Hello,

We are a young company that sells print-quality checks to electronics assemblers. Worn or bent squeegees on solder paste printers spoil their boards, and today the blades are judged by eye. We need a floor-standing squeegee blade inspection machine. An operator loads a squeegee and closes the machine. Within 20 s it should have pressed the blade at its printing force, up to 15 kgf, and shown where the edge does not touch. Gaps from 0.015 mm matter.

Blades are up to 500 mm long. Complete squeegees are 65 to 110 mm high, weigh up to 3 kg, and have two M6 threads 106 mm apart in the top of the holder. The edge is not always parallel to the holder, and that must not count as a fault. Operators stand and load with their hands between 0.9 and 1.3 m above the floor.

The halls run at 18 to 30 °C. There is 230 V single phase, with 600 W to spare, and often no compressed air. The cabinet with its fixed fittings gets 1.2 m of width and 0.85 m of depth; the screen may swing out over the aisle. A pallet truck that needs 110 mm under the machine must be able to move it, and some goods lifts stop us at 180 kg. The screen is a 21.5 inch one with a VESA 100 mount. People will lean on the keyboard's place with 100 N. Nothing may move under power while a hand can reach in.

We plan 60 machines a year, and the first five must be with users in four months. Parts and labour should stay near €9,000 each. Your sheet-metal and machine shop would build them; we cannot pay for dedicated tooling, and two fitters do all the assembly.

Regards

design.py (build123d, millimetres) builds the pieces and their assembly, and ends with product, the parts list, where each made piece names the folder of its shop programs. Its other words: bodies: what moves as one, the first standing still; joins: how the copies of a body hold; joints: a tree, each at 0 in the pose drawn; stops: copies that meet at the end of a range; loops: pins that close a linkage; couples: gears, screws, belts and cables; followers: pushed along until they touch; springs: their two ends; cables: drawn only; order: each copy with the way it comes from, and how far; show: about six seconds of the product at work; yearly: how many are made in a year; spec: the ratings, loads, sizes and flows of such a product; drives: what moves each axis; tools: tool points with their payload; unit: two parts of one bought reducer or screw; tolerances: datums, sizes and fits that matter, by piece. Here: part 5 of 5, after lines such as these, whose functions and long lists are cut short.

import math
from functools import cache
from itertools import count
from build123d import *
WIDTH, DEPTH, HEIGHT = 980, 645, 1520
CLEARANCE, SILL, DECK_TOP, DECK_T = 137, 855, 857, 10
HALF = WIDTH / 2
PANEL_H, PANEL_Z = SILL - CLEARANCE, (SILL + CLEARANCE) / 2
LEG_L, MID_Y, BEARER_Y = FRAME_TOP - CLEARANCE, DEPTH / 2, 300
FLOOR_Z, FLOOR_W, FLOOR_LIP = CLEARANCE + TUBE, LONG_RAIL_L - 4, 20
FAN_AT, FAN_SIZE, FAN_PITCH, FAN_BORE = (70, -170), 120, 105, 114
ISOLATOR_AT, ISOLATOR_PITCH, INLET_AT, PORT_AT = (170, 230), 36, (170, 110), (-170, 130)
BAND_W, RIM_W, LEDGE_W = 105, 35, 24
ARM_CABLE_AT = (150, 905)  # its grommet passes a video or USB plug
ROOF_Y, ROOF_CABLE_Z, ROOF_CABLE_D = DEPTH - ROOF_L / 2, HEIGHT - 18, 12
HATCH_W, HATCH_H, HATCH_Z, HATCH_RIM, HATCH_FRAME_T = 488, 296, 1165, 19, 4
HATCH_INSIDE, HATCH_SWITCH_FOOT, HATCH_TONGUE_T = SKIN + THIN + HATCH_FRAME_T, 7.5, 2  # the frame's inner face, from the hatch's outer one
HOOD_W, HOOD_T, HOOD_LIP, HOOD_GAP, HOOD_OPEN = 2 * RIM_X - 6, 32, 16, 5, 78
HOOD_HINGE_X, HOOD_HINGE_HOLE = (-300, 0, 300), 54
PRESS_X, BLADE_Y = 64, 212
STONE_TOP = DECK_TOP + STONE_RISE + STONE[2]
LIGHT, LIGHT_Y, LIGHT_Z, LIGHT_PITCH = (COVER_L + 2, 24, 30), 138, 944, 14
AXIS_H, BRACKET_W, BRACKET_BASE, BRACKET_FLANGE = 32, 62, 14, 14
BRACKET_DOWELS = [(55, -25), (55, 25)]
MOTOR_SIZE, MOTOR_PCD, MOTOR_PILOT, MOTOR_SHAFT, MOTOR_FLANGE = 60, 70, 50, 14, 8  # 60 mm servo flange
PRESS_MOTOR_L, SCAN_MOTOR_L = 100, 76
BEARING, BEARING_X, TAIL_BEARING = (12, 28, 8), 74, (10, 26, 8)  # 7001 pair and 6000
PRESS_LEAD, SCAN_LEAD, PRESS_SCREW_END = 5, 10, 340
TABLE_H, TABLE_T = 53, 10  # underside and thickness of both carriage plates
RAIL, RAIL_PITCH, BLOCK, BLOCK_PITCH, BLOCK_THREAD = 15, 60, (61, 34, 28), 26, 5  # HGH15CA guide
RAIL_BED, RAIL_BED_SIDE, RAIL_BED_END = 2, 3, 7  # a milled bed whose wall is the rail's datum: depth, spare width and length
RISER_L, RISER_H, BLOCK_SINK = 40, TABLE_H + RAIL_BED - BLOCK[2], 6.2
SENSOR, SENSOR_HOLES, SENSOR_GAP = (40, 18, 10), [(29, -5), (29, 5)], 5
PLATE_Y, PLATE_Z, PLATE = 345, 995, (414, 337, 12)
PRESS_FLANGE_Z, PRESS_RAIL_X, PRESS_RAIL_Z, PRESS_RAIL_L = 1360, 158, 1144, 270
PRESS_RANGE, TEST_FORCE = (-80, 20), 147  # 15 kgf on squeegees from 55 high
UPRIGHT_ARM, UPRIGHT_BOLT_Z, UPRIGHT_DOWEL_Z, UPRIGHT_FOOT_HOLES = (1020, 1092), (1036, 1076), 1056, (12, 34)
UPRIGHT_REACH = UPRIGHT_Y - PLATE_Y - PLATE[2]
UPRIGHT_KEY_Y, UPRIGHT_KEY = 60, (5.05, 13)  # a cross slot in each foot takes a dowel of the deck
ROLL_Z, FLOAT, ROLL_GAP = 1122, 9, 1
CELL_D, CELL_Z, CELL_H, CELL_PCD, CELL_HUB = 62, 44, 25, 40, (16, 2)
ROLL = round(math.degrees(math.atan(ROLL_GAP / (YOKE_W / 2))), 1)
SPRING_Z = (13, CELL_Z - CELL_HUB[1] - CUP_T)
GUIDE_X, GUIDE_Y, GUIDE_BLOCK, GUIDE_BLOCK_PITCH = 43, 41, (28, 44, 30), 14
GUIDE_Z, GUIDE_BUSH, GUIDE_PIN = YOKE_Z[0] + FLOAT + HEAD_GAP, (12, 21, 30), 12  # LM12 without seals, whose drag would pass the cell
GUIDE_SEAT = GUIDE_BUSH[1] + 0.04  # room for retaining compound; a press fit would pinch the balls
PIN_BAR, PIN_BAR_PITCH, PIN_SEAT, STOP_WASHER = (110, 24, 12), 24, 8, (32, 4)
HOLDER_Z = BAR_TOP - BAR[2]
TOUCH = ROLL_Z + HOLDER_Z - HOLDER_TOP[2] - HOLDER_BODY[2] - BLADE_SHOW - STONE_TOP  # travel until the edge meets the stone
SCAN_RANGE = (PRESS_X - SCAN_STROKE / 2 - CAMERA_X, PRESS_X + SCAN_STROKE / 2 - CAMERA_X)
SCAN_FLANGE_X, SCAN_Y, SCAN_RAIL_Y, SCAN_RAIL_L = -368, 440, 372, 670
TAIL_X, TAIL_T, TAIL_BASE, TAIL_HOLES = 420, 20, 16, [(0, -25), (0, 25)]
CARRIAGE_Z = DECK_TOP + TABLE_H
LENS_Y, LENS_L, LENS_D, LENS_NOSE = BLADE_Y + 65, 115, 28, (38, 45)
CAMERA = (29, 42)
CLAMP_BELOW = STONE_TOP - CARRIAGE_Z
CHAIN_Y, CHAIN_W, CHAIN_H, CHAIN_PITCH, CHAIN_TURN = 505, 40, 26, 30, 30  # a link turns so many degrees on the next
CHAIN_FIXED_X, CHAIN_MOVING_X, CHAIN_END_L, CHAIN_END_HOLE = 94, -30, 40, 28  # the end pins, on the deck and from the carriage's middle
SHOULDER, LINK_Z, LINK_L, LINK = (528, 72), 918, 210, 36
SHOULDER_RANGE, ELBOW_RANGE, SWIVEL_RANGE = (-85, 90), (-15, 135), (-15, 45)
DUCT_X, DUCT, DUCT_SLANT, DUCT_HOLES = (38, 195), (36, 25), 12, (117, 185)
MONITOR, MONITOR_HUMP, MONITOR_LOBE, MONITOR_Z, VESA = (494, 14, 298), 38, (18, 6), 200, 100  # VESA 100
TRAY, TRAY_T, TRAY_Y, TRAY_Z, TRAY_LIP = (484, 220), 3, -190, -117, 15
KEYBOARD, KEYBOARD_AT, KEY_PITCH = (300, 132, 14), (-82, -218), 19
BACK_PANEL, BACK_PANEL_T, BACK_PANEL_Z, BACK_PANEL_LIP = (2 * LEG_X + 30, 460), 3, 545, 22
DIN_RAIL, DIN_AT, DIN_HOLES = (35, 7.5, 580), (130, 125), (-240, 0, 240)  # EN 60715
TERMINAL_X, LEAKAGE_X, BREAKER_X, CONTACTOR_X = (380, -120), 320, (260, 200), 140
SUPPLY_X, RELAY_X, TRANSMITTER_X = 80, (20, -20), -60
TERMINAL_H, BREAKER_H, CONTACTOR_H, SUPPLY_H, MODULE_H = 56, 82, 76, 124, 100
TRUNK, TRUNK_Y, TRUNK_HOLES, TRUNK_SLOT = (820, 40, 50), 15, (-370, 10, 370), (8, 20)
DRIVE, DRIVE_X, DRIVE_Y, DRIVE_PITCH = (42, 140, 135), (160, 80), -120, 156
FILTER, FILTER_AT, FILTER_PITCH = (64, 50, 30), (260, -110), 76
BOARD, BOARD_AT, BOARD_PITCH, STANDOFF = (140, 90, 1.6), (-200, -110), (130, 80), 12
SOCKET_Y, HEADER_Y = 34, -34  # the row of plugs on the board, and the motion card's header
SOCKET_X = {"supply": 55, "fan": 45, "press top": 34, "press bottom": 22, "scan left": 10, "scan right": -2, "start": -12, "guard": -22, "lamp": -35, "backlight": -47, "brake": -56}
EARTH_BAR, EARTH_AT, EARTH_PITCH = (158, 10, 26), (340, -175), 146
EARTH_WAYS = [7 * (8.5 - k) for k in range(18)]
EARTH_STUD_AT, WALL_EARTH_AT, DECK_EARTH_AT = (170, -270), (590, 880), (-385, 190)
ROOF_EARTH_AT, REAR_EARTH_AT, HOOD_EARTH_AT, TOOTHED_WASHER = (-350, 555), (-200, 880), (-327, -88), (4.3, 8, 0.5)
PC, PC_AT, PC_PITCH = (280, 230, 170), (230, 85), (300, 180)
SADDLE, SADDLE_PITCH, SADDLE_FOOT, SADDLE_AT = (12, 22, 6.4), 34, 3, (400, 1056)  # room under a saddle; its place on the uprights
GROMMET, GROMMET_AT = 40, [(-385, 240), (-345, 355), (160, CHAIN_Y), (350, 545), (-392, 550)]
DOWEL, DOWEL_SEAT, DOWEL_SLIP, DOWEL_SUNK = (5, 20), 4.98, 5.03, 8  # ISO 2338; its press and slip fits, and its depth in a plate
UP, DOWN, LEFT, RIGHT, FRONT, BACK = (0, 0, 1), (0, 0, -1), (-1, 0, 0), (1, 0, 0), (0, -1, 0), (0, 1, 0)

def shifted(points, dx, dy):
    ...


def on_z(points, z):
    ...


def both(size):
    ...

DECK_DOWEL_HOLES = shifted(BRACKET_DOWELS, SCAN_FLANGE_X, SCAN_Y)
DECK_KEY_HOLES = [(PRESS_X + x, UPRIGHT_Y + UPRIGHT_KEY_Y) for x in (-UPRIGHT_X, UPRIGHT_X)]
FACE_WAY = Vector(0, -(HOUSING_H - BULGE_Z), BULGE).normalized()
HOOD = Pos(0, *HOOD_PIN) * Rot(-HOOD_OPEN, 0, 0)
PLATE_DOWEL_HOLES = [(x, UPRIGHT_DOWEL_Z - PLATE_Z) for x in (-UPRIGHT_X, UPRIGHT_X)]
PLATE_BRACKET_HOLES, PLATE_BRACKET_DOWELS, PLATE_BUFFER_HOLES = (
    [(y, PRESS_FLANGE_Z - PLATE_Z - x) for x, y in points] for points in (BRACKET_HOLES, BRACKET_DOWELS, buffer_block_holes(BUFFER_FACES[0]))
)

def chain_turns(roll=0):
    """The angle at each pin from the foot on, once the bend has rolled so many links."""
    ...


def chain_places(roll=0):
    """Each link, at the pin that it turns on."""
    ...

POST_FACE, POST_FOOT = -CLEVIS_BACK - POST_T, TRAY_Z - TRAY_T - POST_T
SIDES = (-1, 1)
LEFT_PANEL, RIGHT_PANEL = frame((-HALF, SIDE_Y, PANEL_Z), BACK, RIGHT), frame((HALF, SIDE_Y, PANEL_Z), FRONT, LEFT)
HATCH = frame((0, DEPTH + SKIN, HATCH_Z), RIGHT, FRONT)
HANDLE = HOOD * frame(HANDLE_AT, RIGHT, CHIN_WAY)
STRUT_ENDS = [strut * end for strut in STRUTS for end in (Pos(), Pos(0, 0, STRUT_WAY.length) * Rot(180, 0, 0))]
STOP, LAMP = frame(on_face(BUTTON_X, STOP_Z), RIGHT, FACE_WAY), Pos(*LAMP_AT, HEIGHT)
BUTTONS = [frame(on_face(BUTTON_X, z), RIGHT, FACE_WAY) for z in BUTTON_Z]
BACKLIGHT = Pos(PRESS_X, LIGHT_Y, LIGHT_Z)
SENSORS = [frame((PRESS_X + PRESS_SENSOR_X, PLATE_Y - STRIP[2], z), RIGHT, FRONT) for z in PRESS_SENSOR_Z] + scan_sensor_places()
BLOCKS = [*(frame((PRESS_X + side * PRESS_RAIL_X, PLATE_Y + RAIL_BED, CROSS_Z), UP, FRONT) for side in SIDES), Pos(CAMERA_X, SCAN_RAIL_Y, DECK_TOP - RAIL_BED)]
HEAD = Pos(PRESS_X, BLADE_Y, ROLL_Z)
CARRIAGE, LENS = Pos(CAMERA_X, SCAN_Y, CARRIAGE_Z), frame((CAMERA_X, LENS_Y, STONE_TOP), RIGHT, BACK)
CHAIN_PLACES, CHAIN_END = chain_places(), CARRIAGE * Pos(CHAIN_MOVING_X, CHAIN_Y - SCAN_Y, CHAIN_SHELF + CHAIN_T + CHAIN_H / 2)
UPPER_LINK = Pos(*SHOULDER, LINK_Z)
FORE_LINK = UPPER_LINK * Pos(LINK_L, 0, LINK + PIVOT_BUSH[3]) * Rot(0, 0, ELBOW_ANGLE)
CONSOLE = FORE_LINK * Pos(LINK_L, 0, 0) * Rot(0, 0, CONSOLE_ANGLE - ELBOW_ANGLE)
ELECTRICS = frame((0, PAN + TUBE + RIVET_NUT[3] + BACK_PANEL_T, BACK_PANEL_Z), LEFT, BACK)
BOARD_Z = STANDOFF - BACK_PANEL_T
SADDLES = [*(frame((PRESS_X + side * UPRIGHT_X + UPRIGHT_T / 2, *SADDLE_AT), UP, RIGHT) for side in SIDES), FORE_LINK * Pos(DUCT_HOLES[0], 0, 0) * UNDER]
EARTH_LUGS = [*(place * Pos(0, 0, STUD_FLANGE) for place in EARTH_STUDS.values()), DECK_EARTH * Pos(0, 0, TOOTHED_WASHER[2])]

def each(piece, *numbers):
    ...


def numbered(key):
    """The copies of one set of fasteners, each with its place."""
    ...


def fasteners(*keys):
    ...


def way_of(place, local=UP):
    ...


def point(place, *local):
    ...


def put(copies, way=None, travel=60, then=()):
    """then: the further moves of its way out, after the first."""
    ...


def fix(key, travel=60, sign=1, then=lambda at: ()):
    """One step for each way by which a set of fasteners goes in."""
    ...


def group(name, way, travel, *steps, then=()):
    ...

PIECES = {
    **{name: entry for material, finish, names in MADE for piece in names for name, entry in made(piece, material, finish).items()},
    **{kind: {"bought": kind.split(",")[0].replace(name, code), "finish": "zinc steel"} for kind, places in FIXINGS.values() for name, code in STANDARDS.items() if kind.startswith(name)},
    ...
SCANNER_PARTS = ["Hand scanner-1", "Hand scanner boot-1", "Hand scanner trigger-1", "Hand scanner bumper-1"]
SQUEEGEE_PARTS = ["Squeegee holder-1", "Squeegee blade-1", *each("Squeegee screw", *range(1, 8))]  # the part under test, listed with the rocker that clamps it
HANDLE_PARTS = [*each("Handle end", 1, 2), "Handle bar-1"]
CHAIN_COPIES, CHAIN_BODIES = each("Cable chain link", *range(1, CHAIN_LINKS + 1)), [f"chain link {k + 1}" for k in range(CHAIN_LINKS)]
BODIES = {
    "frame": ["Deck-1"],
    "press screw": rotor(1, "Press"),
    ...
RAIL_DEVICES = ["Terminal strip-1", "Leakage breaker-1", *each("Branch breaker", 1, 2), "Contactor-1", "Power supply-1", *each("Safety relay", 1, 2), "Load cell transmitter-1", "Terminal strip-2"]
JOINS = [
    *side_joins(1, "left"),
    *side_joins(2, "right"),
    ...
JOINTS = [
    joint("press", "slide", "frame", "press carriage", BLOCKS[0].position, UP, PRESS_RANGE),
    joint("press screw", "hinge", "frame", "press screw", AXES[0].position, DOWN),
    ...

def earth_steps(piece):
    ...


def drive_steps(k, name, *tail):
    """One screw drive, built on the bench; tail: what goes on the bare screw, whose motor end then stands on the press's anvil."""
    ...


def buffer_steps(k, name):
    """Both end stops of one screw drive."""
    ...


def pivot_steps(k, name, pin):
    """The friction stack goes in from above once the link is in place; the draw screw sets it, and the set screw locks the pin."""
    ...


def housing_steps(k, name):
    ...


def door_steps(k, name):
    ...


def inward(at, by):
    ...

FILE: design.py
def out_of_pan(way):
    """From behind a lower panel's flange, toward its middle and out of its open side."""
    return lambda at: [(0, 0, math.copysign(60, PANEL_Z - at.Z)), tuple(60 * v for v in way)]


def by_the_doors(at):
    return [(0, 0, -40), (0, 700, 0)]


def rail_steps(key, blocks, shift):
    """A rail's screws; its block is pushed aside for the one that it covers."""
    covered = [name for name, place in numbered(key) if any((place.position - block.position).length < BLOCK[0] / 2 + 5 for block in BLOCKS)]
    way = way_of(numbered(key)[0][1])
    return [put([name for name in fasteners(key) if name not in covered], way), {**put(covered, way), "aside": {block: shift for block in blocks}}]


def link_steps(link, bushes):
    return [put(link), put(each("Pivot bush", *bushes[::2]), UP), put(each("Pivot bush", *bushes[1::2]), DOWN)]


CONSOLE_FRONT, HOOD_INSIDE = way_of(CONSOLE, FRONT), way_of(HOOD, DOWN)
TAIL_STEPS = [  # the sleeve of the press bears on the inner ring
    *group("tail", RIGHT, 60, put("Tail support-1"), put(["Tail bearing inner ring-1", "Tail bearing outer ring-1"], RIGHT)),
    put("Tail clip-1", UP),
]
ORDER = [  # welded sets are coated as a whole before anything is screwed to them; earth studs and threads are masked
    # the welded frame and its feet
    put("Front leg-1"),
    put(each("Long rail", 1, 2), RIGHT),
    put("Front leg-2", RIGHT),
    put(each("Side rail", 1, 2, 3, 4), BACK),
    put(each("Rear leg", 1, 2), BACK),
    put(each("Long rail", 3, 4), BACK),
    put("Long rail-5", UP),
    put(each("Foot plate", 1, 2, 3, 4), DOWN),
    put(each("Weld nut", 1, 2, 3, 4), DOWN),
    *earth_steps("Front leg"),
    *[step for k in (1, 2, 3, 4) for step in group(f"foot {k}", DOWN, 80, put(f"Levelling foot-{k}"), put(f"Foot nut-{k}", UP, 120))],
    *fix("leg nuts"),
    # deck
    *group("deck", UP, 60, put("Deck-1"), put("Toothed washer-1", DOWN), put(f"Earth lug-{len(EARTH_LUGS)}", DOWN), *fix("deck earth")),
    *fix("deck", then=lambda at: [inward(at, 60), (0, 700, 0)]),
    put(each("Deck grommet", 1, 2, 3, 4, 5), UP),
    put("Arm post-1", UP),
    *fix("arm post"),
    # scan unit: the rail is pushed against the wall of its bed; nut and tail support are tightened last, with the carriage run up to each bearing
    put(["Scan rail-1", "Scan guide block-1"], UP),
    *rail_steps("scan rail", ["Scan guide block-1"], [RAIL_PITCH, 0, 0]),
    put(each("End sensor", 3, 4), UP),
    *fix("scan sensors"),
    *fix("scan dowels"),
    *group("scan drive", UP, 100, *drive_steps(2, "Scan", *TAIL_STEPS)),
    *fix("scan bracket"),
    put("Riser-3", UP),
    *group("carriage", UP, 100, put("Carriage plate-1"), put("Lens clamp-1", FRONT), *fix("lens clamp"), put("Sensor flag-2", UP), *fix("scan flag")),
    *group("chain arm", UP, 100, put("Chain arm-1"), *fix("shelf nuts")),
    *fix("chain arm"),
    *fix("carriage"),
    *fix("carriage nut"),
    *fix("scan nut", 60, then=lambda at: [(0, 0, 150)]),
    *fix("tail support"),
    *buffer_steps(2, "scan"),
    put("Lens-1", FRONT, 120),
    put("Camera-1", BACK, 10, [(0, 0, 100)]),
    *fix("lens"),
    *group("chain", BACK, 160, put("Cable chain foot-1"), *[{**put(link), "in_place": "opened"} for link in (*CHAIN_COPIES, "Cable chain end-1")]),  # each link's cheeks spring over the pins of the last
    *fix("chain head"),
    *fix("chain foot"),
    # stone and backlight
    put([*each("Stone pad", 1, 2), "Stone rest-1"], UP),
    *fix("stone rest"),
    put(each("Spherical washer", 1, 2), UP),
    put("Stone-1", UP),
    *fix("stone"),
    *group("backlight", UP, 120, put(["Backlight-1", "Backlight diffuser-1"]), put("Light bracket-1", LEFT), put("Light bracket-2", RIGHT), *fix("backlight")),
    *fix("light brackets", 120),
    put("Light cover-1", UP, 160),
    *fix("cover"),
    # press unit, built lying on its back: the left rail against the wall of its bed, the right one and the nut tightened as the cross plate is run along
    *fix("upright dowels"),
    *group(
        "press unit", UP, 300,
        put("Back plate-1"), *fix("plate dowels"), *fix("press dowels"),
        *[put([f"Press rail-{k}", f"Press guide block-{k}"], FRONT) for k in (1, 2)], *rail_steps("press rails", each("Press guide block", 1, 2), [0, 0, RAIL_PITCH]),
        *buffer_steps(1, "press"), *group("press drive", FRONT, 100, *drive_steps(1, "Press")), *fix("press bracket"),
        put(each("Riser", 1, 2), FRONT),
        *group(
            "cross plate", FRONT, 100,
            put("Cross plate-1"), put("Guide holder-1", FRONT), *fix("guide holder"), put(each("Linear bushing", 1, 2), UP), put("Sensor flag-1", FRONT), *fix("press flag"),
        ),
        *fix("cross plate"), put("Cell arm-1", FRONT, 150), *fix("cell arm", 120), *fix("press nut", 150),
        put(each("Upright", 1, 2), BACK), *fix("back plate"),
    ),
    *fix("uprights"),
    put(each("Cable saddle", 1, 2), RIGHT),
    *fix("saddles"),
    put("Sensor strip-1", FRONT),
    *fix("sensor strip"),
    put(each("End sensor", 1, 2), FRONT),
    *fix("press sensors"),
    {"group": "head", "steps": [  # the guide pins' screws are tightened last, from below, once the head slides freely in its bushings
        put("Yoke-1"), *group("guide pins", DOWN, 80, put("Pin bar-1"), put(each("Guide pin", 1, 2), UP), *fix("guide pins")), *fix("pin bar"), put("Contact spring-1", UP),
        *group("cell", UP, 60, put("Spring cup-1"), put("Yoke cap-1", UP), put("Load cell-1", UP), *fix("spring cup")), *fix("yoke cap"),
        *group("rocker", DOWN, 60, put("Roll lug-1"), put("Roll bush-1", FRONT), put("Mounting bar-1", DOWN), *fix("roll lug")),
        put("Roll pin-1", FRONT), *fix("roll pin"),
    ]},
    {"put": ["@head"], "path": [[0, 0, -40], [0, -300, 0]]},
    *fix("load cell"),
    put(each("Stop washer", 1, 2), UP, 20),
    *fix("stop washers", 20),
    *group("squeegee", FRONT, 300, put(SQUEEGEE_PARTS), put(each("Thumb screw", 1, 2), UP)),
    # floor, electrics and PC
    *group("floor", UP, 10, put("Floor-1"), *fix("floor nuts"), *fix("floor rail nuts"), then=[(0, 620, 0)]),
    *fix("floor"),
    *group(
        "electrics", BACK, 30,
        put("Electrical panel-1"), *fix("standoffs", sign=-1), *fix("device nuts"),
        put(["DIN rail-1", "Trunking-1", *each("Servo drive", 1, 2), "Earth bar-1", "Interface board-1"], BACK), put(["Mains filter-1", "Mains filter terminals-1"], BACK),
        *fix("din rail"), *fix("trunking"), *fix("servo drives", 160), *fix("filter"), *fix("earth"), *fix("board"),
        *[put(device, RIGHT, 620) for device in RAIL_DEVICES],
        then=[(-950, 0, 0)],
    ),
    *fix("electrical panel", then=lambda at: [inward(at, -100)]),
    put("Computer-1", UP, 10, [(0, 350, 0)]),
    *fix("computer", 190, then=lambda at: [(0, 350, 0)]),
    # housings, roof and rear wall
    *group(
        "left housing", LEFT, 200,
        *housing_steps(1, "left"),
        put("Stop ring-1", FACE_WAY), put(["Emergency stop button-1", *each("Push button", 1, 2)], FACE_WAY, 80), put(["Panel nut-1", *each("Button nut", 1, 2)], -FACE_WAY, 60),
        put(["Lamp stalk-1", "Lamp lens-1"], UP), put("Lamp nut-1", DOWN, 30),
    ),
    *group("right housing", UP, 700, *housing_steps(2, "right"), put("Wall grommet-1", RIGHT)),
    *fix("housings", 200, then=lambda at: [inward(at, 140), (0, 0, 500)]),
    *group("roof", UP, 60, put("Roof-1"), put(each("Roof doubler", 1, 2, 3), DOWN), *earth_steps("Roof"), *fix("roof nuts")),
    *fix("roof", 60, then=lambda at: [(0, 0, -80), (0, 200, 0)]),
    put("Roof grommet-1", RIGHT, 40, [(0, 0, -80), (0, 200, 0)]),
    *group("rear wall", BACK, 60, put("Rear wall-1"), put("Hatch frame-1", FRONT), put("Hatch switch-1", FRONT), *fix("hatch switch"), *earth_steps("Rear wall"), *fix("rear wall nuts", 10, then=lambda at: [inward(at, 60), (0, -60, 0)])),
    *fix("rear wall", 30, then=lambda at: [inward(at, 60), (0, 0, 100), (0, -700, 0)]),
    *group("hatch", BACK, 60, put("Hatch-1"), put(each("Flush pull", 1, 2), BACK), put("Hatch tongue-1", FRONT), *fix("hatch tongue"), *fix("hatch tongue nuts")),
    *fix("hatch"),
    # hood
    *group(
        "hood", UP, 100,
        put("Hood skin-1"), *fix("hood nuts", 20), put(each("Stiffener", 1, 2), HOOD_INSIDE), put(each("Strut lug", 1, 2), HOOD_INSIDE), put("Left cheek-1", LEFT), put("Right cheek-1", RIGHT),
        *earth_steps("Hood skin"), put(HANDLE_PARTS, way_of(HANDLE)), *fix("handle", 20),
        put(["Hinge switch-1", "Hinge switch leaf-1"], BACK), *[put([f"Hood hinge-{k}", f"Hood hinge leaf-{k}"], BACK) for k in (1, 2)], *fix("hood leaves", 20),
    ),
    *fix("hood", 20),
    *[put([f"Gas spring body-{k}", f"Gas spring rod-{k}", *each("Ball socket", 2 * k - 1, 2 * k), *each("Ball stud", 2 * k - 1, 2 * k)], way, 20, [(0, 0, -130), (0, -700, 0)]) for k, way in ((1, RIGHT), (2, LEFT))],
    *fix("strut nuts", 12),
    # lower panels and doors
    *group("front panel", FRONT, 60, put("Front panel-1"), *fix("front panel nuts", 10, then=out_of_pan(BACK)), *earth_steps("Front panel")),
    *fix("front panel", then=by_the_doors),
    *group(
        "left panel", LEFT, 100,
        put("Left panel-1"), *fix("left panel nuts", 10, then=out_of_pan(RIGHT)), *earth_steps("Left panel"),
        put(["Fan filter-1", "Isolator handle-1", "Mains inlet-1"], LEFT), put(["Fan-1", "Isolator switch-1", "Panel nut-3"], RIGHT), *fix("fan"), put("Fan guard-1", RIGHT), *fix("fan guard"), *fix("isolator"),
    ),
    *fix("left panel", then=by_the_doors),
    *group("right panel", RIGHT, 100, put("Right panel-1"), *fix("right panel nuts", 10, then=out_of_pan(LEFT)), *earth_steps("Right panel"), put("Data port-1", RIGHT), put("Panel nut-2", LEFT)),
    *fix("right panel", then=by_the_doors),
    *door_steps(1, "left"),
    *door_steps(2, "right"),
    # console
    put("Clevis-1", RIGHT),
    *fix("wall clevis"),
    *group("upper link", RIGHT, 80, *link_steps("Upper link-1", (1, 2)), put("Stop pin-1", UP)),
    *pivot_steps(1, "shoulder", "Pivot pin-1"),
    *fix("shoulder stop"),
    put("Arm duct-1", DOWN),
    *fix("duct"),
    *group("fore link", UP, 60, *link_steps("Fore link-1", (3, 4, 5, 6))),
    *pivot_steps(2, "elbow", "Elbow pin-1"),
    put("Cable saddle-3", DOWN),
    *fix("arm saddle"),
    *group("post", CONSOLE_FRONT, 80, put("Monitor post-1"), *fix("post studs", sign=-1), put("Clevis-2", way_of(CONSOLE, BACK)), *fix("monitor post")),
    *pivot_steps(3, "swivel", "Pivot pin-2"),
    *fix("swivel stop"),
    *group("tray", UP, 30, put("Tray-1"), *fix("tray studs", sign=-1), *fix("clip stud", sign=-1), put("Scanner clip-1", DOWN), *fix("scanner clip")),
    *fix("tray"),
    put("Monitor-1", CONSOLE_FRONT),
    *fix("monitor", 30),
    put(["Keyboard-1", "Mouse pad-1"], UP),
    put(["Mouse base-1", "Mouse-1"], UP),
    put(SCANNER_PARTS, DOWN, 80),
]

# Cables

BROWN, BLUE, GREEN, RED, CORD = "#6b4226 plastic", "#2f5fb0 plastic", "#7fae2e plastic", "#b8302a plastic", "black rubber"
WIRE, BEND = 2.6, 3.5  # a single core of 1 mm2; bend radii in diameters
EARTH_WIRE, EARTH_STRAP = 3.6, 4.2  # 2.5 mm2 within the panel's trunking, 4 mm2 where it runs free
LANES = count()


def cable(d, *corners, finish=CORD):
    """Straight runs between the corners, joined by bends; a corner on a moving body is (body, point)."""
    stops = [(c[0], Vector(c[1])) if isinstance(tuple(c)[0], str) else ("frame", Vector(c)) for c in corners]
    stops = stops[:1] + [b for a, b in zip(stops, stops[1:]) if (b[1] - a[1]).length > 0.1]
    legs = [b[1] - a[1] for a, b in zip(stops, stops[1:])]
    through = [(*stops[0], legs[0])]
    room = [leg.length * (0.49 if 0 < k < len(legs) - 1 else 0.9) for k, leg in enumerate(legs)]  # an end leg has only one bend
    for (body, at), a, b, *rooms in zip(stops[1:], legs, legs[1:], room, room[1:]):
        reach = min(max(BEND * d * math.tan(math.radians(a.get_angle(b)) / 2), d), *rooms)
        through += [(body, at - a.normalized() * reach, a), (body, at + b.normalized() * reach, b)]
    through.append((*stops[-1], legs[-1]))
    return {"d": d, "finish": finish, "through": [[body, point(Pos(at)), way_of(Pos(), way.normalized())] for body, at, way in through]}


def on_body(body, place, *corners):
    return [(body, point(place, *corner)) for corner in corners]


def on_panel(*corners):
    return [point(ELECTRICS, *corner) for corner in corners]


def by_trunking(d, start, end, finish=CORD):
    """start and end give the corners from a device to the cable's own lane in the trunking."""
    k = next(LANES)
    lane = (TRUNK_Y + 3 * (k // 5 % 5 - 2), 14 + 2.7 * (k % 5) + 17 * (finish in (CORD, RED)))
    return cable(d, *start(*lane), *end(*lane)[::-1], finish=finish)


def terminal(x, edge):
    """Straight through a slot to the edge of a device on the panel."""
    return lambda y, z: on_panel((x, edge, z), (x, y, z))


def under(x, height):
    return terminal(x, DIN_AT[1] - height / 2)


def socket(name):
    x, top = BOARD_AT[0] + SOCKET_X[name], BOARD_AT[1] + SOCKET_Y
    slot = TRUNK_SLOT[1] * round(x / TRUNK_SLOT[1])
    return lambda y, z: on_panel((x, top, BOARD_Z + BOARD[2]), (x, top, z), (x, top + 28, z), (slot, TRUNK_Y - 36, z), (slot, y, z))


def from_afar(*corners):
    """From elsewhere in the machine, into the open front of the trunking."""
    x, back = tuple(corners[-1])[:2]
    return lambda y, z: [*corners, (x, back, BACK_PANEL_Z + y), *on_panel((-x, y, z))]


def grommet(k, place, top, bottom=790):
    """Down through a deck grommet, at one of eight places round its bore."""
    at = Vector(GROMMET_AT[k]) + Vector(10, 0).rotate(Axis.Z, 45 * place)
    return [(at.X, at.Y, top), (at.X, at.Y, bottom)]


def port(row, column):
    """A socket in the back of the PC, and the corner behind it."""
    x, y, z = PC_AT[0] + 30 + 20 * column, MID_Y + PC_AT[1] + PC[1] / 2 + 8, FLOOR_Z + 41 + 40 * row
    return [(x, y, z), (x, y + 70 - 14 * row, z)]


def to_port(row, column, z=440):
    plug, corner = port(row, column)
    return [(*corner[:2], z), corner, plug]


def pair(start, end, colours=(BROWN, BLUE)):
    return [by_trunking(WIRE, start, end, colour) for colour in colours]


def bridge(start, end, z):
    """Live and neutral between the upper terminals of two devices on the rail, each given as (x, height)."""
    (x0, h0), (x1, h1), y = start, end, DIN_AT[1]
    over = [(x0, y + h0 / 2), (x0, y + 82), (x1, y + 82), (x1, y + h1 / 2)]
    return [cable(WIRE, *on_panel(*on_z(shifted(over, 9 * side, 0), z + 3 * side)), finish=colour) for side, colour in zip(SIDES, (BROWN, BLUE))]


def mains_entry(k, colour):
    """One core from the inlet up to the isolator, and from there over to the leakage breaker."""
    (x, y), (u, v), pole = INLET_AT, ISOLATOR_AT, LEAKAGE_X + 1.5 * k
    rise = [point(LEFT_PANEL, *c) for c in ((x + k / 2, y + 4, 24), (x + k / 2, y + 4, 44), (u + k, y + 50, 44), (u + k, v - 26, 44))]
    leave = [point(LEFT_PANEL, *c) for c in ((u + k, v + 26, 44), (u + k, v + 48 + k, 44), (u + k, v + 48 + k, HALF - pole))]
    over = on_panel((pole, leave[-1][2] - BACK_PANEL_Z, 40), (pole, DIN_AT[1] + BREAKER_H / 2, 40))
    return [cable(WIRE, *rise, finish=colour), cable(WIRE, *leave, *over, finish=colour)]


def from_lug(k, rise, run=45):
    return [point(EARTH_LUGS[k], 0, y, z) for y, z in ((18, 2.5), (run, 2.5), (run, rise))]


def door_strap(k, body):
    """From a door's lug, in a hanging loop that lets the door swing, and forward along the side."""
    x, y, z = point(EARTH_LUGS[k], 0, 45, 30)
    return [*[(body, at) for at in from_lug(k, 30)], (x, y - 30, z - 85), (x, y - 80, z - 85), (x, y - 110, z + 20)]


def earth_below(way, *corners):
    """An earth wire that runs forward low in the cabinet, and up to its own way of the bar."""
    x, edge = EARTH_AT[0] + EARTH_WAYS[way], EARTH_AT[1] - EARTH_BAR[1] / 2
    rise = on_panel((x, -265, 62 + 3 * (way % 5)), (x, edge - 24, 62 + 3 * (way % 5)), (x, edge - 24, 19), (x, edge, 19))
    ahead = [(corners[-1][0], rise[0][1] + 40, corners[-1][2])] if corners[-1][1] > MID_Y else []
    return cable(EARTH_STRAP, *corners, *ahead, *rise, finish=GREEN)


def earth_above(way):
    x, edge = EARTH_AT[0] + EARTH_WAYS[way], EARTH_AT[1] + EARTH_BAR[1] / 2
    slot = TRUNK_SLOT[1] * round(x / TRUNK_SLOT[1])
    return lambda y, z: on_panel((x, edge, z), (x, edge + 40, z), (slot, TRUNK_Y - 50, z), (slot, y, z))


def hood_strap():
    """From the hood's lug, in a loop under the hinge, and into the left housing."""
    corners = from_lug(10, 60, 32)
    x, z = corners[-1][0], HEIGHT - RIM_W - 11
    return [*[("hood", at) for at in corners], (x, 480, z), (x, 545, z), (-430, 545, z), (-430, 545, 900), *grommet(4, 5, 900)]


def through_saddle(k, lane, reach):
    return [point(SADDLES[k], x, 7 * lane, SADDLE[2] / 2) for x in (reach, -reach)]


def press_motor_lead(k, plug):
    """Down behind the back plate, through the saddle on the left upright and on to the grommet by the scan motor."""
    x, y, z = PRESS_X + 7 * (k - 1), SADDLE_AT[0] + 7 * (k - 1), PRESS_FLANGE_Z + PRESS_MOTOR_L - plug
    top, bottom = through_saddle(0, 1 - k, 62)
    return [(x, PLATE_Y + 10, z), (x, y, z), (x, y, 1250), top, bottom, (-300, y, bottom[2]), *grommet(1, k + 1, 950)]


def scan_motor_lead(k, plug):
    x, y = SCAN_FLANGE_X - SCAN_MOTOR_L + plug, SCAN_Y - MOTOR_SIZE / 2 - 12
    corner, below = grommet(1, 5 + k, DECK_TOP + AXIS_H)
    return [(x, y, corner[2]), (x, *corner[1:]), corner, below]


def to_drive(corners, drive, plug):
    x, y, z = point(ELECTRICS, DRIVE_X[drive] + plug[0], DRIVE_Y + plug[1], DRIVE[2] + 16)
    return [*corners, (*corners[-1][:2], z), (x, corners[-1][1], z), (x, y, z)]


def pillar_lead(k, place, depth):
    """From the back of a control, down inside the left housing."""
    x, y, z = point(place, 0, 0, -depth)
    run, end = 125 - 14 * k, grommet(0, k + 2, 900 + 6 * k)
    return from_afar((x, y, z), (x, run, z), (x, run, end[0][2]), (x, *end[0][1:]), *end)


def behind_press(k):
    """Round the right of the press unit, through the saddle on its upright, over the scan axis and down."""
    (top, bottom), end = through_saddle(1, 1 - k, 30), grommet(3, 3 + k, 900)
    return [(322 + 5 * k, top[1], 1104), (*top[:2], 1104), bottom, (298 + 5 * k, end[0][1], 1020), *end]


def press_sensor_lead(k):
    x, y, z = point(SENSORS[k], SENSOR[0], 0, SENSOR[2] / 2)
    return from_afar((x, y, z), (x + 28 + 10 * k, y, z), *behind_press(k))


def scan_sensor_lead(k, *corners):
    x, y, z = point(SENSORS[2 + k], SENSOR[0], 0, SENSOR[2] / 2)
    return from_afar((x, y, z), (x, y - 24, z), *corners)


def camera_lead():
    """Through every link of the chain."""
    y, z = CHAIN_Y - SCAN_Y, CHAIN_END.position.Z - CARRIAGE_Z
    plug = LENS_Y + LENS_L + CAMERA[1] + 14 - SCAN_Y
    head = on_body("scan carriage", CARRIAGE, (0, plug, CLAMP_BELOW), (0, plug + 22, CLAMP_BELOW), (60, plug + 22, z - 12), (60, y, z), (CHAIN_MOVING_X + CHAIN_PITCH / 2, y, z))
    links = [(body, point(place, CHAIN_PITCH / 2, 0, 0)) for body, place in zip(CHAIN_BODIES, CHAIN_PLACES)]
    x, z = GROMMET_AT[2][0], DECK_TOP + CHAIN_H / 2
    return cable(4, *head, *links[::-1], (CHAIN_FIXED_X + 15, CHAIN_Y, z), (x, CHAIN_Y, z + 8), (x, CHAIN_Y, 700), *to_port(1, 0))


def arm_lead(k, start):
    """From the console, under the fore link, through the duct and the wall, and down the right of the chamber."""
    side, lift, lane = ((-2.8, -1.5, -6), (2.8, -1.5, 6), (0, 3, 0))[k]
    y, z, end = ARM_CABLE_AT[0] + side, ARM_CABLE_AT[1] + lift, grommet(3, 6 + k, ARM_CABLE_AT[1] + lift)
    return [
        *on_body("console", CONSOLE, *start, (-10 - side, 45, lift - 34)),
        *on_body("fore link", FORE_LINK, (DUCT_HOLES[0] + 40, lane, lift - 16), *[(DUCT_HOLES[0] + x, lane, -SADDLE[2] / 2) for x in (16, -16)], (DUCT_HOLES[0] - 40, lane, lift - 16)),
        *on_body("upper link", UPPER_LINK, (LINK_L + 44 + side, -40, lift - 13), (LINK_L + 44 + side, side, lift - 13), (DUCT_X[0] + 20 + side, side, lift - 13)),
        (SHOULDER[0] + 45 + side, y, z), (HALF - 30 + side, y, z), (HALF - 30 + side, end[0][1], z), *end,
    ]


def monitor_lead(k):
    x, y = -74 - 12 * k, -18 + 7 * k
    return arm_lead(k, [(x, POST_FACE, MONITOR_Z - 50), (x, y, MONITOR_Z - 50), (-48, y, 70), (-48, y, -36)])


LEAKAGE, CONTACTOR, SUPPLY = under(LEAKAGE_X, BREAKER_H), under(CONTACTOR_X, CONTACTOR_H), under(SUPPLY_X, SUPPLY_H)
STOP_RELAY, GUARD_RELAY, TRANSMITTER = (under(x, MODULE_H) for x in (*RELAY_X, TRANSMITTER_X))
MAINS_TERMINALS, LOW_TERMINALS = (under(x, TERMINAL_H) for x in TERMINAL_X)
FILTER_IN, FILTER_OUT = (terminal(FILTER_AT[0] + x, FILTER_AT[1] + FILTER[1] / 2 + 14) for x in (20, -20))
DRIVE_TOPS = [terminal(x, DRIVE_Y + DRIVE[1] / 2) for x in DRIVE_X]
MOTOR_PLUG, ENCODER_PLUG = (-10, -25), (7, -30)
KEYBOARD_BACK = KEYBOARD_AT[1] + KEYBOARD[1] / 2

# Supply rails
#   230 V, 2.6 A: inlet, isolator, leakage breaker 10 A, filter, two branch breakers 6 A
#     branch 1: contactor, then the power stage of both servo drives (1.6 A each, 5.8 A peak)
#     branch 2: 24 V supply, and by terminal strip 1 the PC and both drives' control supply, which keeps the encoders counting
#   24 V, 5 A: power supply, then by terminal strip 2 both safety relays, the transmitter, the monitor (0.9 A) and the interface board (1.3 A)
#   5 V: from the PC by USB to camera and keyboard; from the transmitter to the load cell
#   earth: the bar has a wire to frame, deck, both housings, roof, rear wall, hood, each lower panel and door, both drives, the supply and the PC
# Drivers and inputs
#   press motor and encoder: servo drive 1; scan motor and encoder: servo drive 2; both take pulses from the PC's motion card
#   press brake (0.3 A), backlight (0.6 A) and lamp: transistors of the interface board; fan: its fused 24 V
#   four end sensors, start button and the guard contact: filtered inputs of the board, then the motion card,
#     whose opto-couplers take their 24 V (30 mA) from the board, by a 0.2 A fuse and the same ribbon
#   hinge switch and hatch switch, in series: safety relay 2, which opens both safe torque off channels of both drives and the brake's 24 V; the drives stay powered
#   stop button and power button: safety relay 1, whose contacts lie in series with those of relay 2 and also drop the contactor;
#     it resets only if the contactor's mirror contact has closed
#   load cell: transmitter, then RS-485 to the PC; at 180 N its limit output bars servo drive 1 from going further down
CABLES = [
    *mains_entry(-6, BROWN),
    *mains_entry(6, BLUE),
    earth_below(0, *[point(LEFT_PANEL, INLET_AT[0], y, z) for y, z in ((INLET_AT[1] - 4, 24), (INLET_AT[1] - 4, 60), (-200, 60), (-200, 110))]),
    earth_below(1, *from_lug(0, 125)),
    earth_below(2, *from_lug(1, 25)),
    earth_below(3, *door_strap(2, "left door")),
    earth_below(4, *from_lug(3, 60)),
    earth_below(16, *door_strap(4, "right door")),
    earth_below(17, *from_lug(5, 80)),
    by_trunking(EARTH_STRAP, earth_above(5), from_afar(*from_lug(6, 20), (22 - HALF, GROMMET_AT[0][1] - 7, WALL_EARTH_AT[1] + 45), *grommet(0, 7, WALL_EARTH_AT[1] + 45)), GREEN),
    by_trunking(EARTH_STRAP, earth_above(6), from_afar(*from_lug(7, 80), *grommet(3, 2, WALL_EARTH_AT[1] + 45)), GREEN),
    by_trunking(EARTH_STRAP, earth_above(7), from_afar(*from_lug(-1, 60, 32)), GREEN),
    by_trunking(EARTH_STRAP, earth_above(12), from_afar(*from_lug(8, 50, 35), (-440, ROOF_EARTH_AT[1] + 35, HEIGHT - 50), (-440, ROOF_EARTH_AT[1] + 35, 910), *grommet(4, 3, 910)), GREEN),
    by_trunking(EARTH_STRAP, earth_above(13), from_afar(*from_lug(9, 85), *grommet(4, 0, REAR_EARTH_AT[1])), GREEN),
    by_trunking(EARTH_STRAP, earth_above(14), from_afar(*hood_strap()), GREEN),
    *[by_trunking(EARTH_WIRE, earth_above(k), end, GREEN) for k, end in enumerate((MAINS_TERMINALS, SUPPLY, *DRIVE_TOPS), 8)],
    *pair(LEAKAGE, FILTER_IN),
    *[wire for x in BREAKER_X for wire in pair(FILTER_OUT, under(x, BREAKER_H))],
    *bridge((BREAKER_X[0], BREAKER_H), (CONTACTOR_X, CONTACTOR_H), 34),
    *bridge((BREAKER_X[1], BREAKER_H), (SUPPLY_X, SUPPLY_H), 46),
    *bridge((BREAKER_X[1], BREAKER_H), (TERMINAL_X[0], TERMINAL_H), 22),
    *[wire for drive in DRIVE_TOPS for source in (CONTACTOR, MAINS_TERMINALS) for wire in pair(source, drive)],
    by_trunking(5, MAINS_TERMINALS, from_afar(*to_port(0, 4)[::-1])),
    by_trunking(5, from_afar(*monitor_lead(0)), LOW_TERMINALS),
    *[wire for end in (SUPPLY, STOP_RELAY, GUARD_RELAY, TRANSMITTER) for wire in pair(end, LOW_TERMINALS, (RED, BLUE))],
    *pair(STOP_RELAY, CONTACTOR, (RED, BLUE)),  # coil
    *pair(STOP_RELAY, CONTACTOR, (RED, RED)),  # mirror contact
    by_trunking(4, STOP_RELAY, GUARD_RELAY),
    *[by_trunking(4, GUARD_RELAY, drive) for drive in DRIVE_TOPS],  # safe torque off
    by_trunking(3, TRANSMITTER, DRIVE_TOPS[0]),  # force limit
    by_trunking(4, LOW_TERMINALS, socket("supply")),
    by_trunking(3, GUARD_RELAY, socket("guard")),
    cable(6, *to_drive(press_motor_lead(0, 34), 0, MOTOR_PLUG)),
    cable(5, *to_drive(press_motor_lead(1, 10), 0, ENCODER_PLUG)),
    by_trunking(4, from_afar(*press_motor_lead(2, 34)), socket("brake")),
    cable(6, *to_drive(scan_motor_lead(0, 34), 1, MOTOR_PLUG)),
    cable(5, *to_drive(scan_motor_lead(1, 10), 1, ENCODER_PLUG)),
    *[by_trunking(5, drive, from_afar(*to_port(2, k)[::-1])) for k, drive in enumerate(DRIVE_TOPS)],
    cable(6, *on_panel(*[(BOARD_AT[0], BOARD_AT[1] + HEADER_Y, z) for z in (BOARD_Z + BOARD[2], 200)]), *to_port(2, 2, BACK_PANEL_Z + BOARD_AT[1] + HEADER_Y)),
    by_trunking(4, pillar_lead(0, STOP, 44), STOP_RELAY),
    by_trunking(3, pillar_lead(1, BUTTONS[0], 32), socket("start")),
    by_trunking(3, pillar_lead(2, BUTTONS[1], 32), STOP_RELAY),
    by_trunking(4, from_afar(point(LAMP, 0, 0, -15), point(LAMP, 0, 0, -50), (-465, 140, 1400), (-465, 140, 930), *grommet(0, 5, 930)), socket("lamp")),
    by_trunking(4, from_afar(*[(x, ROOF_Y, z) for x, z in ((HOOD_HINGE_X[0], HEIGHT), (HOOD_HINGE_X[0], ROOF_CABLE_Z), (-465, ROOF_CABLE_Z), (-465, 960))], *grommet(0, 1, 960)), GUARD_RELAY),
    by_trunking(4, from_afar(*[point(BACKLIGHT, *c) for c in ((-290, 0, -15), (-290, 0, -60), (-310, 27, -60), (-400, 27, -60))], *grommet(0, 6, LIGHT_Z - 60)), socket("backlight")),
    *[by_trunking(3, press_sensor_lead(k), socket(name)) for k, name in enumerate(("press top", "press bottom"))],
    by_trunking(3, scan_sensor_lead(0, (-330, 281, 864), *grommet(0, 0, 882)), socket("scan left")),
    by_trunking(3, scan_sensor_lead(1, (441, 281, 864), (441, 490, 864), *grommet(3, 1, 886)), socket("scan right")),
    by_trunking(4, from_afar(*on_body("press carriage", HEAD, (38, 0, CELL_Z + 8), (68, 2, CELL_Z + 4)), (235, 245, 1108), (335, 295, 1095), *behind_press(2)), TRANSMITTER),
    by_trunking(3, TRANSMITTER, from_afar(*to_port(0, 1)[::-1])),
    camera_lead(),
    cable(5, *monitor_lead(1), (350, 545, 600), *to_port(1, 4)),

    cable(3.5, *arm_lead(2, [(40, KEYBOARD_BACK, TRAY_Z + 8), (40, KEYBOARD_BACK + 25, TRAY_Z + 20), (0, -95, TRAY_Z + 30), (0, -25, TRAY_Z + 13)]), (360, 560, 600), *to_port(1, 3)),
    cable(5, *[point(RIGHT_PANEL, *PORT_AT, z) for z in (30, 90)], *to_port(1, 2)),
    by_trunking(3, from_afar(*[point(LEFT_PANEL, FAN_AT[0] - 45, FAN_AT[1] + y, z) for y, z in ((FAN_SIZE / 2, 13), (100, 13), (100, 95))]), socket("fan")),
    by_trunking(4, from_afar(*[point(HATCH, x, y, HATCH_INSIDE + 20) for x, y in ((0, HATCH_H / 2 + 1), (0, 180), (-300, 180), (-300, 920 - HATCH_Z))], *grommet(4, 6, 920)), GUARD_RELAY),  # hatch switch
]


def close_holes(points, d, position=0.02):
    return [{"at": list(at), "d": d, "size": "H7", "position": position} for at in points]


def close_faces(*points, place=0.03):
    return [{"at": list(at), "place": place} for at in points]


def chain_pose(roll):
    tipping = 3
    gap = CHAIN_END.position - chain_places(roll)[-tipping].position
    turns = {body: turn - drawn for body, turn, drawn in zip(CHAIN_BODIES, chain_turns(roll), chain_turns()) if body != CHAIN_BODIES[-tipping]}
    return {"scan": round(math.sqrt((tipping * CHAIN_PITCH) ** 2 - gap.Z**2) - gap.X, 2), **turns}


def scan_show(start, end, seconds):
    first, last = (round(2 * scan / CHAIN_PITCH) for scan in (start, end))
    step = 1 if last > first else -1
    return [{"move": chain_pose(k / 4), "seconds": round(seconds / abs(last - first), 2), "steady": True} for k in range(first + step, last + step, step)]


TOLERANCES = {
    "Deck": {
        "general": "ISO 2768-mK",
        "datums": [[PRESS_X, BLADE_Y, 0], [PRESS_X, SCAN_RAIL_Y - RAIL / 2, -RAIL_BED / 2]],
        "features": [
            *close_holes(on_z(DECK_DOWEL_HOLES + DECK_KEY_HOLES, -DECK_T / 2), DOWEL_SEAT, 0.06),
            *close_faces((PRESS_X, SCAN_RAIL_Y - RAIL / 2, -RAIL_BED / 2), (PRESS_X, SCAN_RAIL_Y + RAIL / 3, -RAIL_BED), place=0.04),
        ],
    },
    "Back plate": {
        "general": "ISO 2768-mK",
        "datums": [[PRESS_RAIL_X / 2, PLATE[1] / 2, 0], [-PRESS_RAIL_X - RAIL / 2, PRESS_RAIL_Z - PLATE_Z, -RAIL_BED / 2]],
        "features": [
            *close_holes(on_z(PLATE_BRACKET_DOWELS + PLATE_DOWEL_HOLES, -PLATE[2] / 2), DOWEL_SEAT, 0.05),
            *close_faces((-PRESS_RAIL_X - RAIL / 2, PRESS_RAIL_Z - PLATE_Z, -RAIL_BED / 2), *[(x, PRESS_RAIL_Z - PLATE_Z, -RAIL_BED) for x in (-PRESS_RAIL_X, PRESS_RAIL_X)]),
        ],
    },
    "Upright": {
        "general": "ISO 2768-fH",
        "features": [
            *close_holes([(0, 5 - UPRIGHT_REACH, UPRIGHT_DOWEL_Z - DECK_TOP)], DOWEL_SLIP, 0.05),
            *close_faces(*[(0, UPRIGHT_KEY_Y + y, UPRIGHT_KEY[1] / 2) for y in both(UPRIGHT_KEY[0])]),
        ],
    },
    "Riser": {"general": "ISO 2768-fH", "datums": [[0, 0, 0]], "features": close_faces((0, 0, RISER_H), place=0.02)},
    "Nut housing": {"general": "ISO 2768-fH", "features": close_faces((0, 0, TABLE_H - AXIS_H))},
    "Tail support": {"general": "ISO 2768-fH", "datums": [[0, 0, 0]], "features": close_holes([(TAIL_T / 2 - TAIL_BEARING[2] / 2, 0, AXIS_H)], TAIL_BEARING[1], 0.03)},
    "Guide holder": {"general": "ISO 2768-fH", "features": close_holes([(x, 0, GUIDE_BLOCK[2] / 2) for x in (-GUIDE_X, GUIDE_X)], GUIDE_SEAT)},
    "Pin bar": {"general": "ISO 2768-fH", "features": close_holes([(x, 0, -PIN_SEAT / 2) for x in (-GUIDE_X, GUIDE_X)], GUIDE_PIN, 0.03)},
    "Motor bracket": {
        "general": "ISO 2768-fH",
        "features": [
            *close_holes(on_z(BRACKET_DOWELS, BRACKET_BASE / 2), DOWEL_SLIP),
            *close_holes([(BEARING_X + BEARING[2], 0, AXIS_H)], BEARING[1], 0.03),
            *close_holes([(2, 0, AXIS_H)], MOTOR_PILOT, 0.03),
        ],
    },
}

product = {
    "name": "Automatic squeegee blade inspection machine",
    "yearly": 60,
    "pieces": PIECES,
    "bodies": BODIES,
    "joins": JOINS,
    "joints": JOINTS,
    "stops": [
        {"joint": "float", "at": 0, "between": ["Yoke cap-1", "Spring cup-1"]},
        {"joint": "float", "at": FLOAT, "between": ["Yoke-1", "Spring cup-1"]},
        {"joint": "hood", "at": HOOD_OPEN, "between": ["Left cheek-1", "Hood pad-1"]},
        {"joint": "hood", "at": 0, "between": ["Gas spring rod-1", "Gas spring body-1"]},
        *[{"joint": "roll", "at": at, "between": ["Mounting bar-1", "Yoke-1"]} for at in (-ROLL, ROLL)],
        *[{"joint": "shoulder", "at": at, "between": ["Upper link-1", *fasteners("shoulder stop")]} for at in SHOULDER_RANGE],
        *[{"joint": "elbow", "at": at, "between": ["Fore link-1", "Stop pin-1"]} for at in ELBOW_RANGE],
        *[{"joint": "swivel", "at": at, "between": ["Fore link-1", *fasteners("swivel stop")]} for at in SWIVEL_RANGE],
    ],
    "loops": [
        *[{"between": [f"{name} strut rod", "hood"], "at": list(STRUT_ENDS[k].position), "axis": list(RIGHT)} for k, name in ((1, "left"), (3, "right"))],
        {"between": [CHAIN_BODIES[-1], "scan carriage"], "at": point(CHAIN_END, 0, 0, 0), "axis": list(BACK)},
    ],
    "couples": [
        {"follows": "press screw", "drive": "press", "ratio": 360 / PRESS_LEAD, "between": ["Press ball screw-1", "Press ball nut-1"], "unit": True},
        {"follows": "scan screw", "drive": "scan", "ratio": -360 / SCAN_LEAD, "between": ["Scan ball screw-1", "Scan ball nut-1"], "unit": True},
    ],
    "followers": [{"joint": "float", "between": ["Squeegee blade-1", "Stone-1"], "toward": -1}],
    "springs": [{"copy": "Contact spring-1", "from": ["press carriage", point(HEAD, 0, 0, SPRING_Z[1])], "to": ["floating head", point(HEAD, 0, 0, SPRING_Z[0])]}],
    "drives": [  # 0.64 N m through the screws at 90 per cent; the drives limit the torque to twice that, and to 250 N on the way down
        {"joint": "press", "by": ["Press motor-1", "Press motor shaft-1"], "rated": 700, "peak": 1400, "speed": 100, "brake": True},
        {"joint": "scan", "by": ["Scan motor-1", "Scan motor shaft-1"], "rated": 350, "peak": 700, "speed": 300},
    ],
    "tools": [{"on": "Mounting bar-1", "at": point(HEAD, 0, 0, HOLDER_Z), "payload_kg": 3}, {"on": "Lens-1", "at": point(LENS, 0, 0, 3), "payload_kg": 0}],
    "tolerances": TOLERANCES,
    "cables": CABLES,
    "order": ORDER,
    "show": [
        *scan_show(0, SCAN_RANGE[0], 0.4),
        {"move": {"press": -TOUCH}, "seconds": 0.8},
        {"move": {"press": -TOUCH - 5}, "seconds": 0.4},
        {"light": True, "seconds": 0.2},
        *scan_show(*SCAN_RANGE, 2),
        {"move": {"press": 0}, "seconds": 0.8},
        *scan_show(SCAN_RANGE[1], 0, 1.8),
        {"move": {"hood": HOOD_OPEN}, "seconds": 1},
        {"move": {"hood": 0}, "seconds": 1},
    ],
    "spec": {
        "grams": 141500,
        "volts": 230,
        "watts": 600,
        "mates": [["Monitor post-1", "VESA 100"]],
        "loads": [  # the test force on both sides of the blade, and a hand that leans on the tray
            {"on": "Mounting bar-1", "newtons": TEST_FORCE, "way": list(UP), "at": point(HEAD, 0, 0, HOLDER_Z)},
            {"on": "Stone-1", "newtons": TEST_FORCE, "way": list(DOWN), "at": [PRESS_X, BLADE_Y, STONE_TOP]},
            {"on": "Tray-1", "newtons": 100, "way": list(DOWN), "at": point(CONSOLE, 0, TRAY_Y - TRAY[1] / 2 + 20, TRAY_Z)},
        ],
    },
}
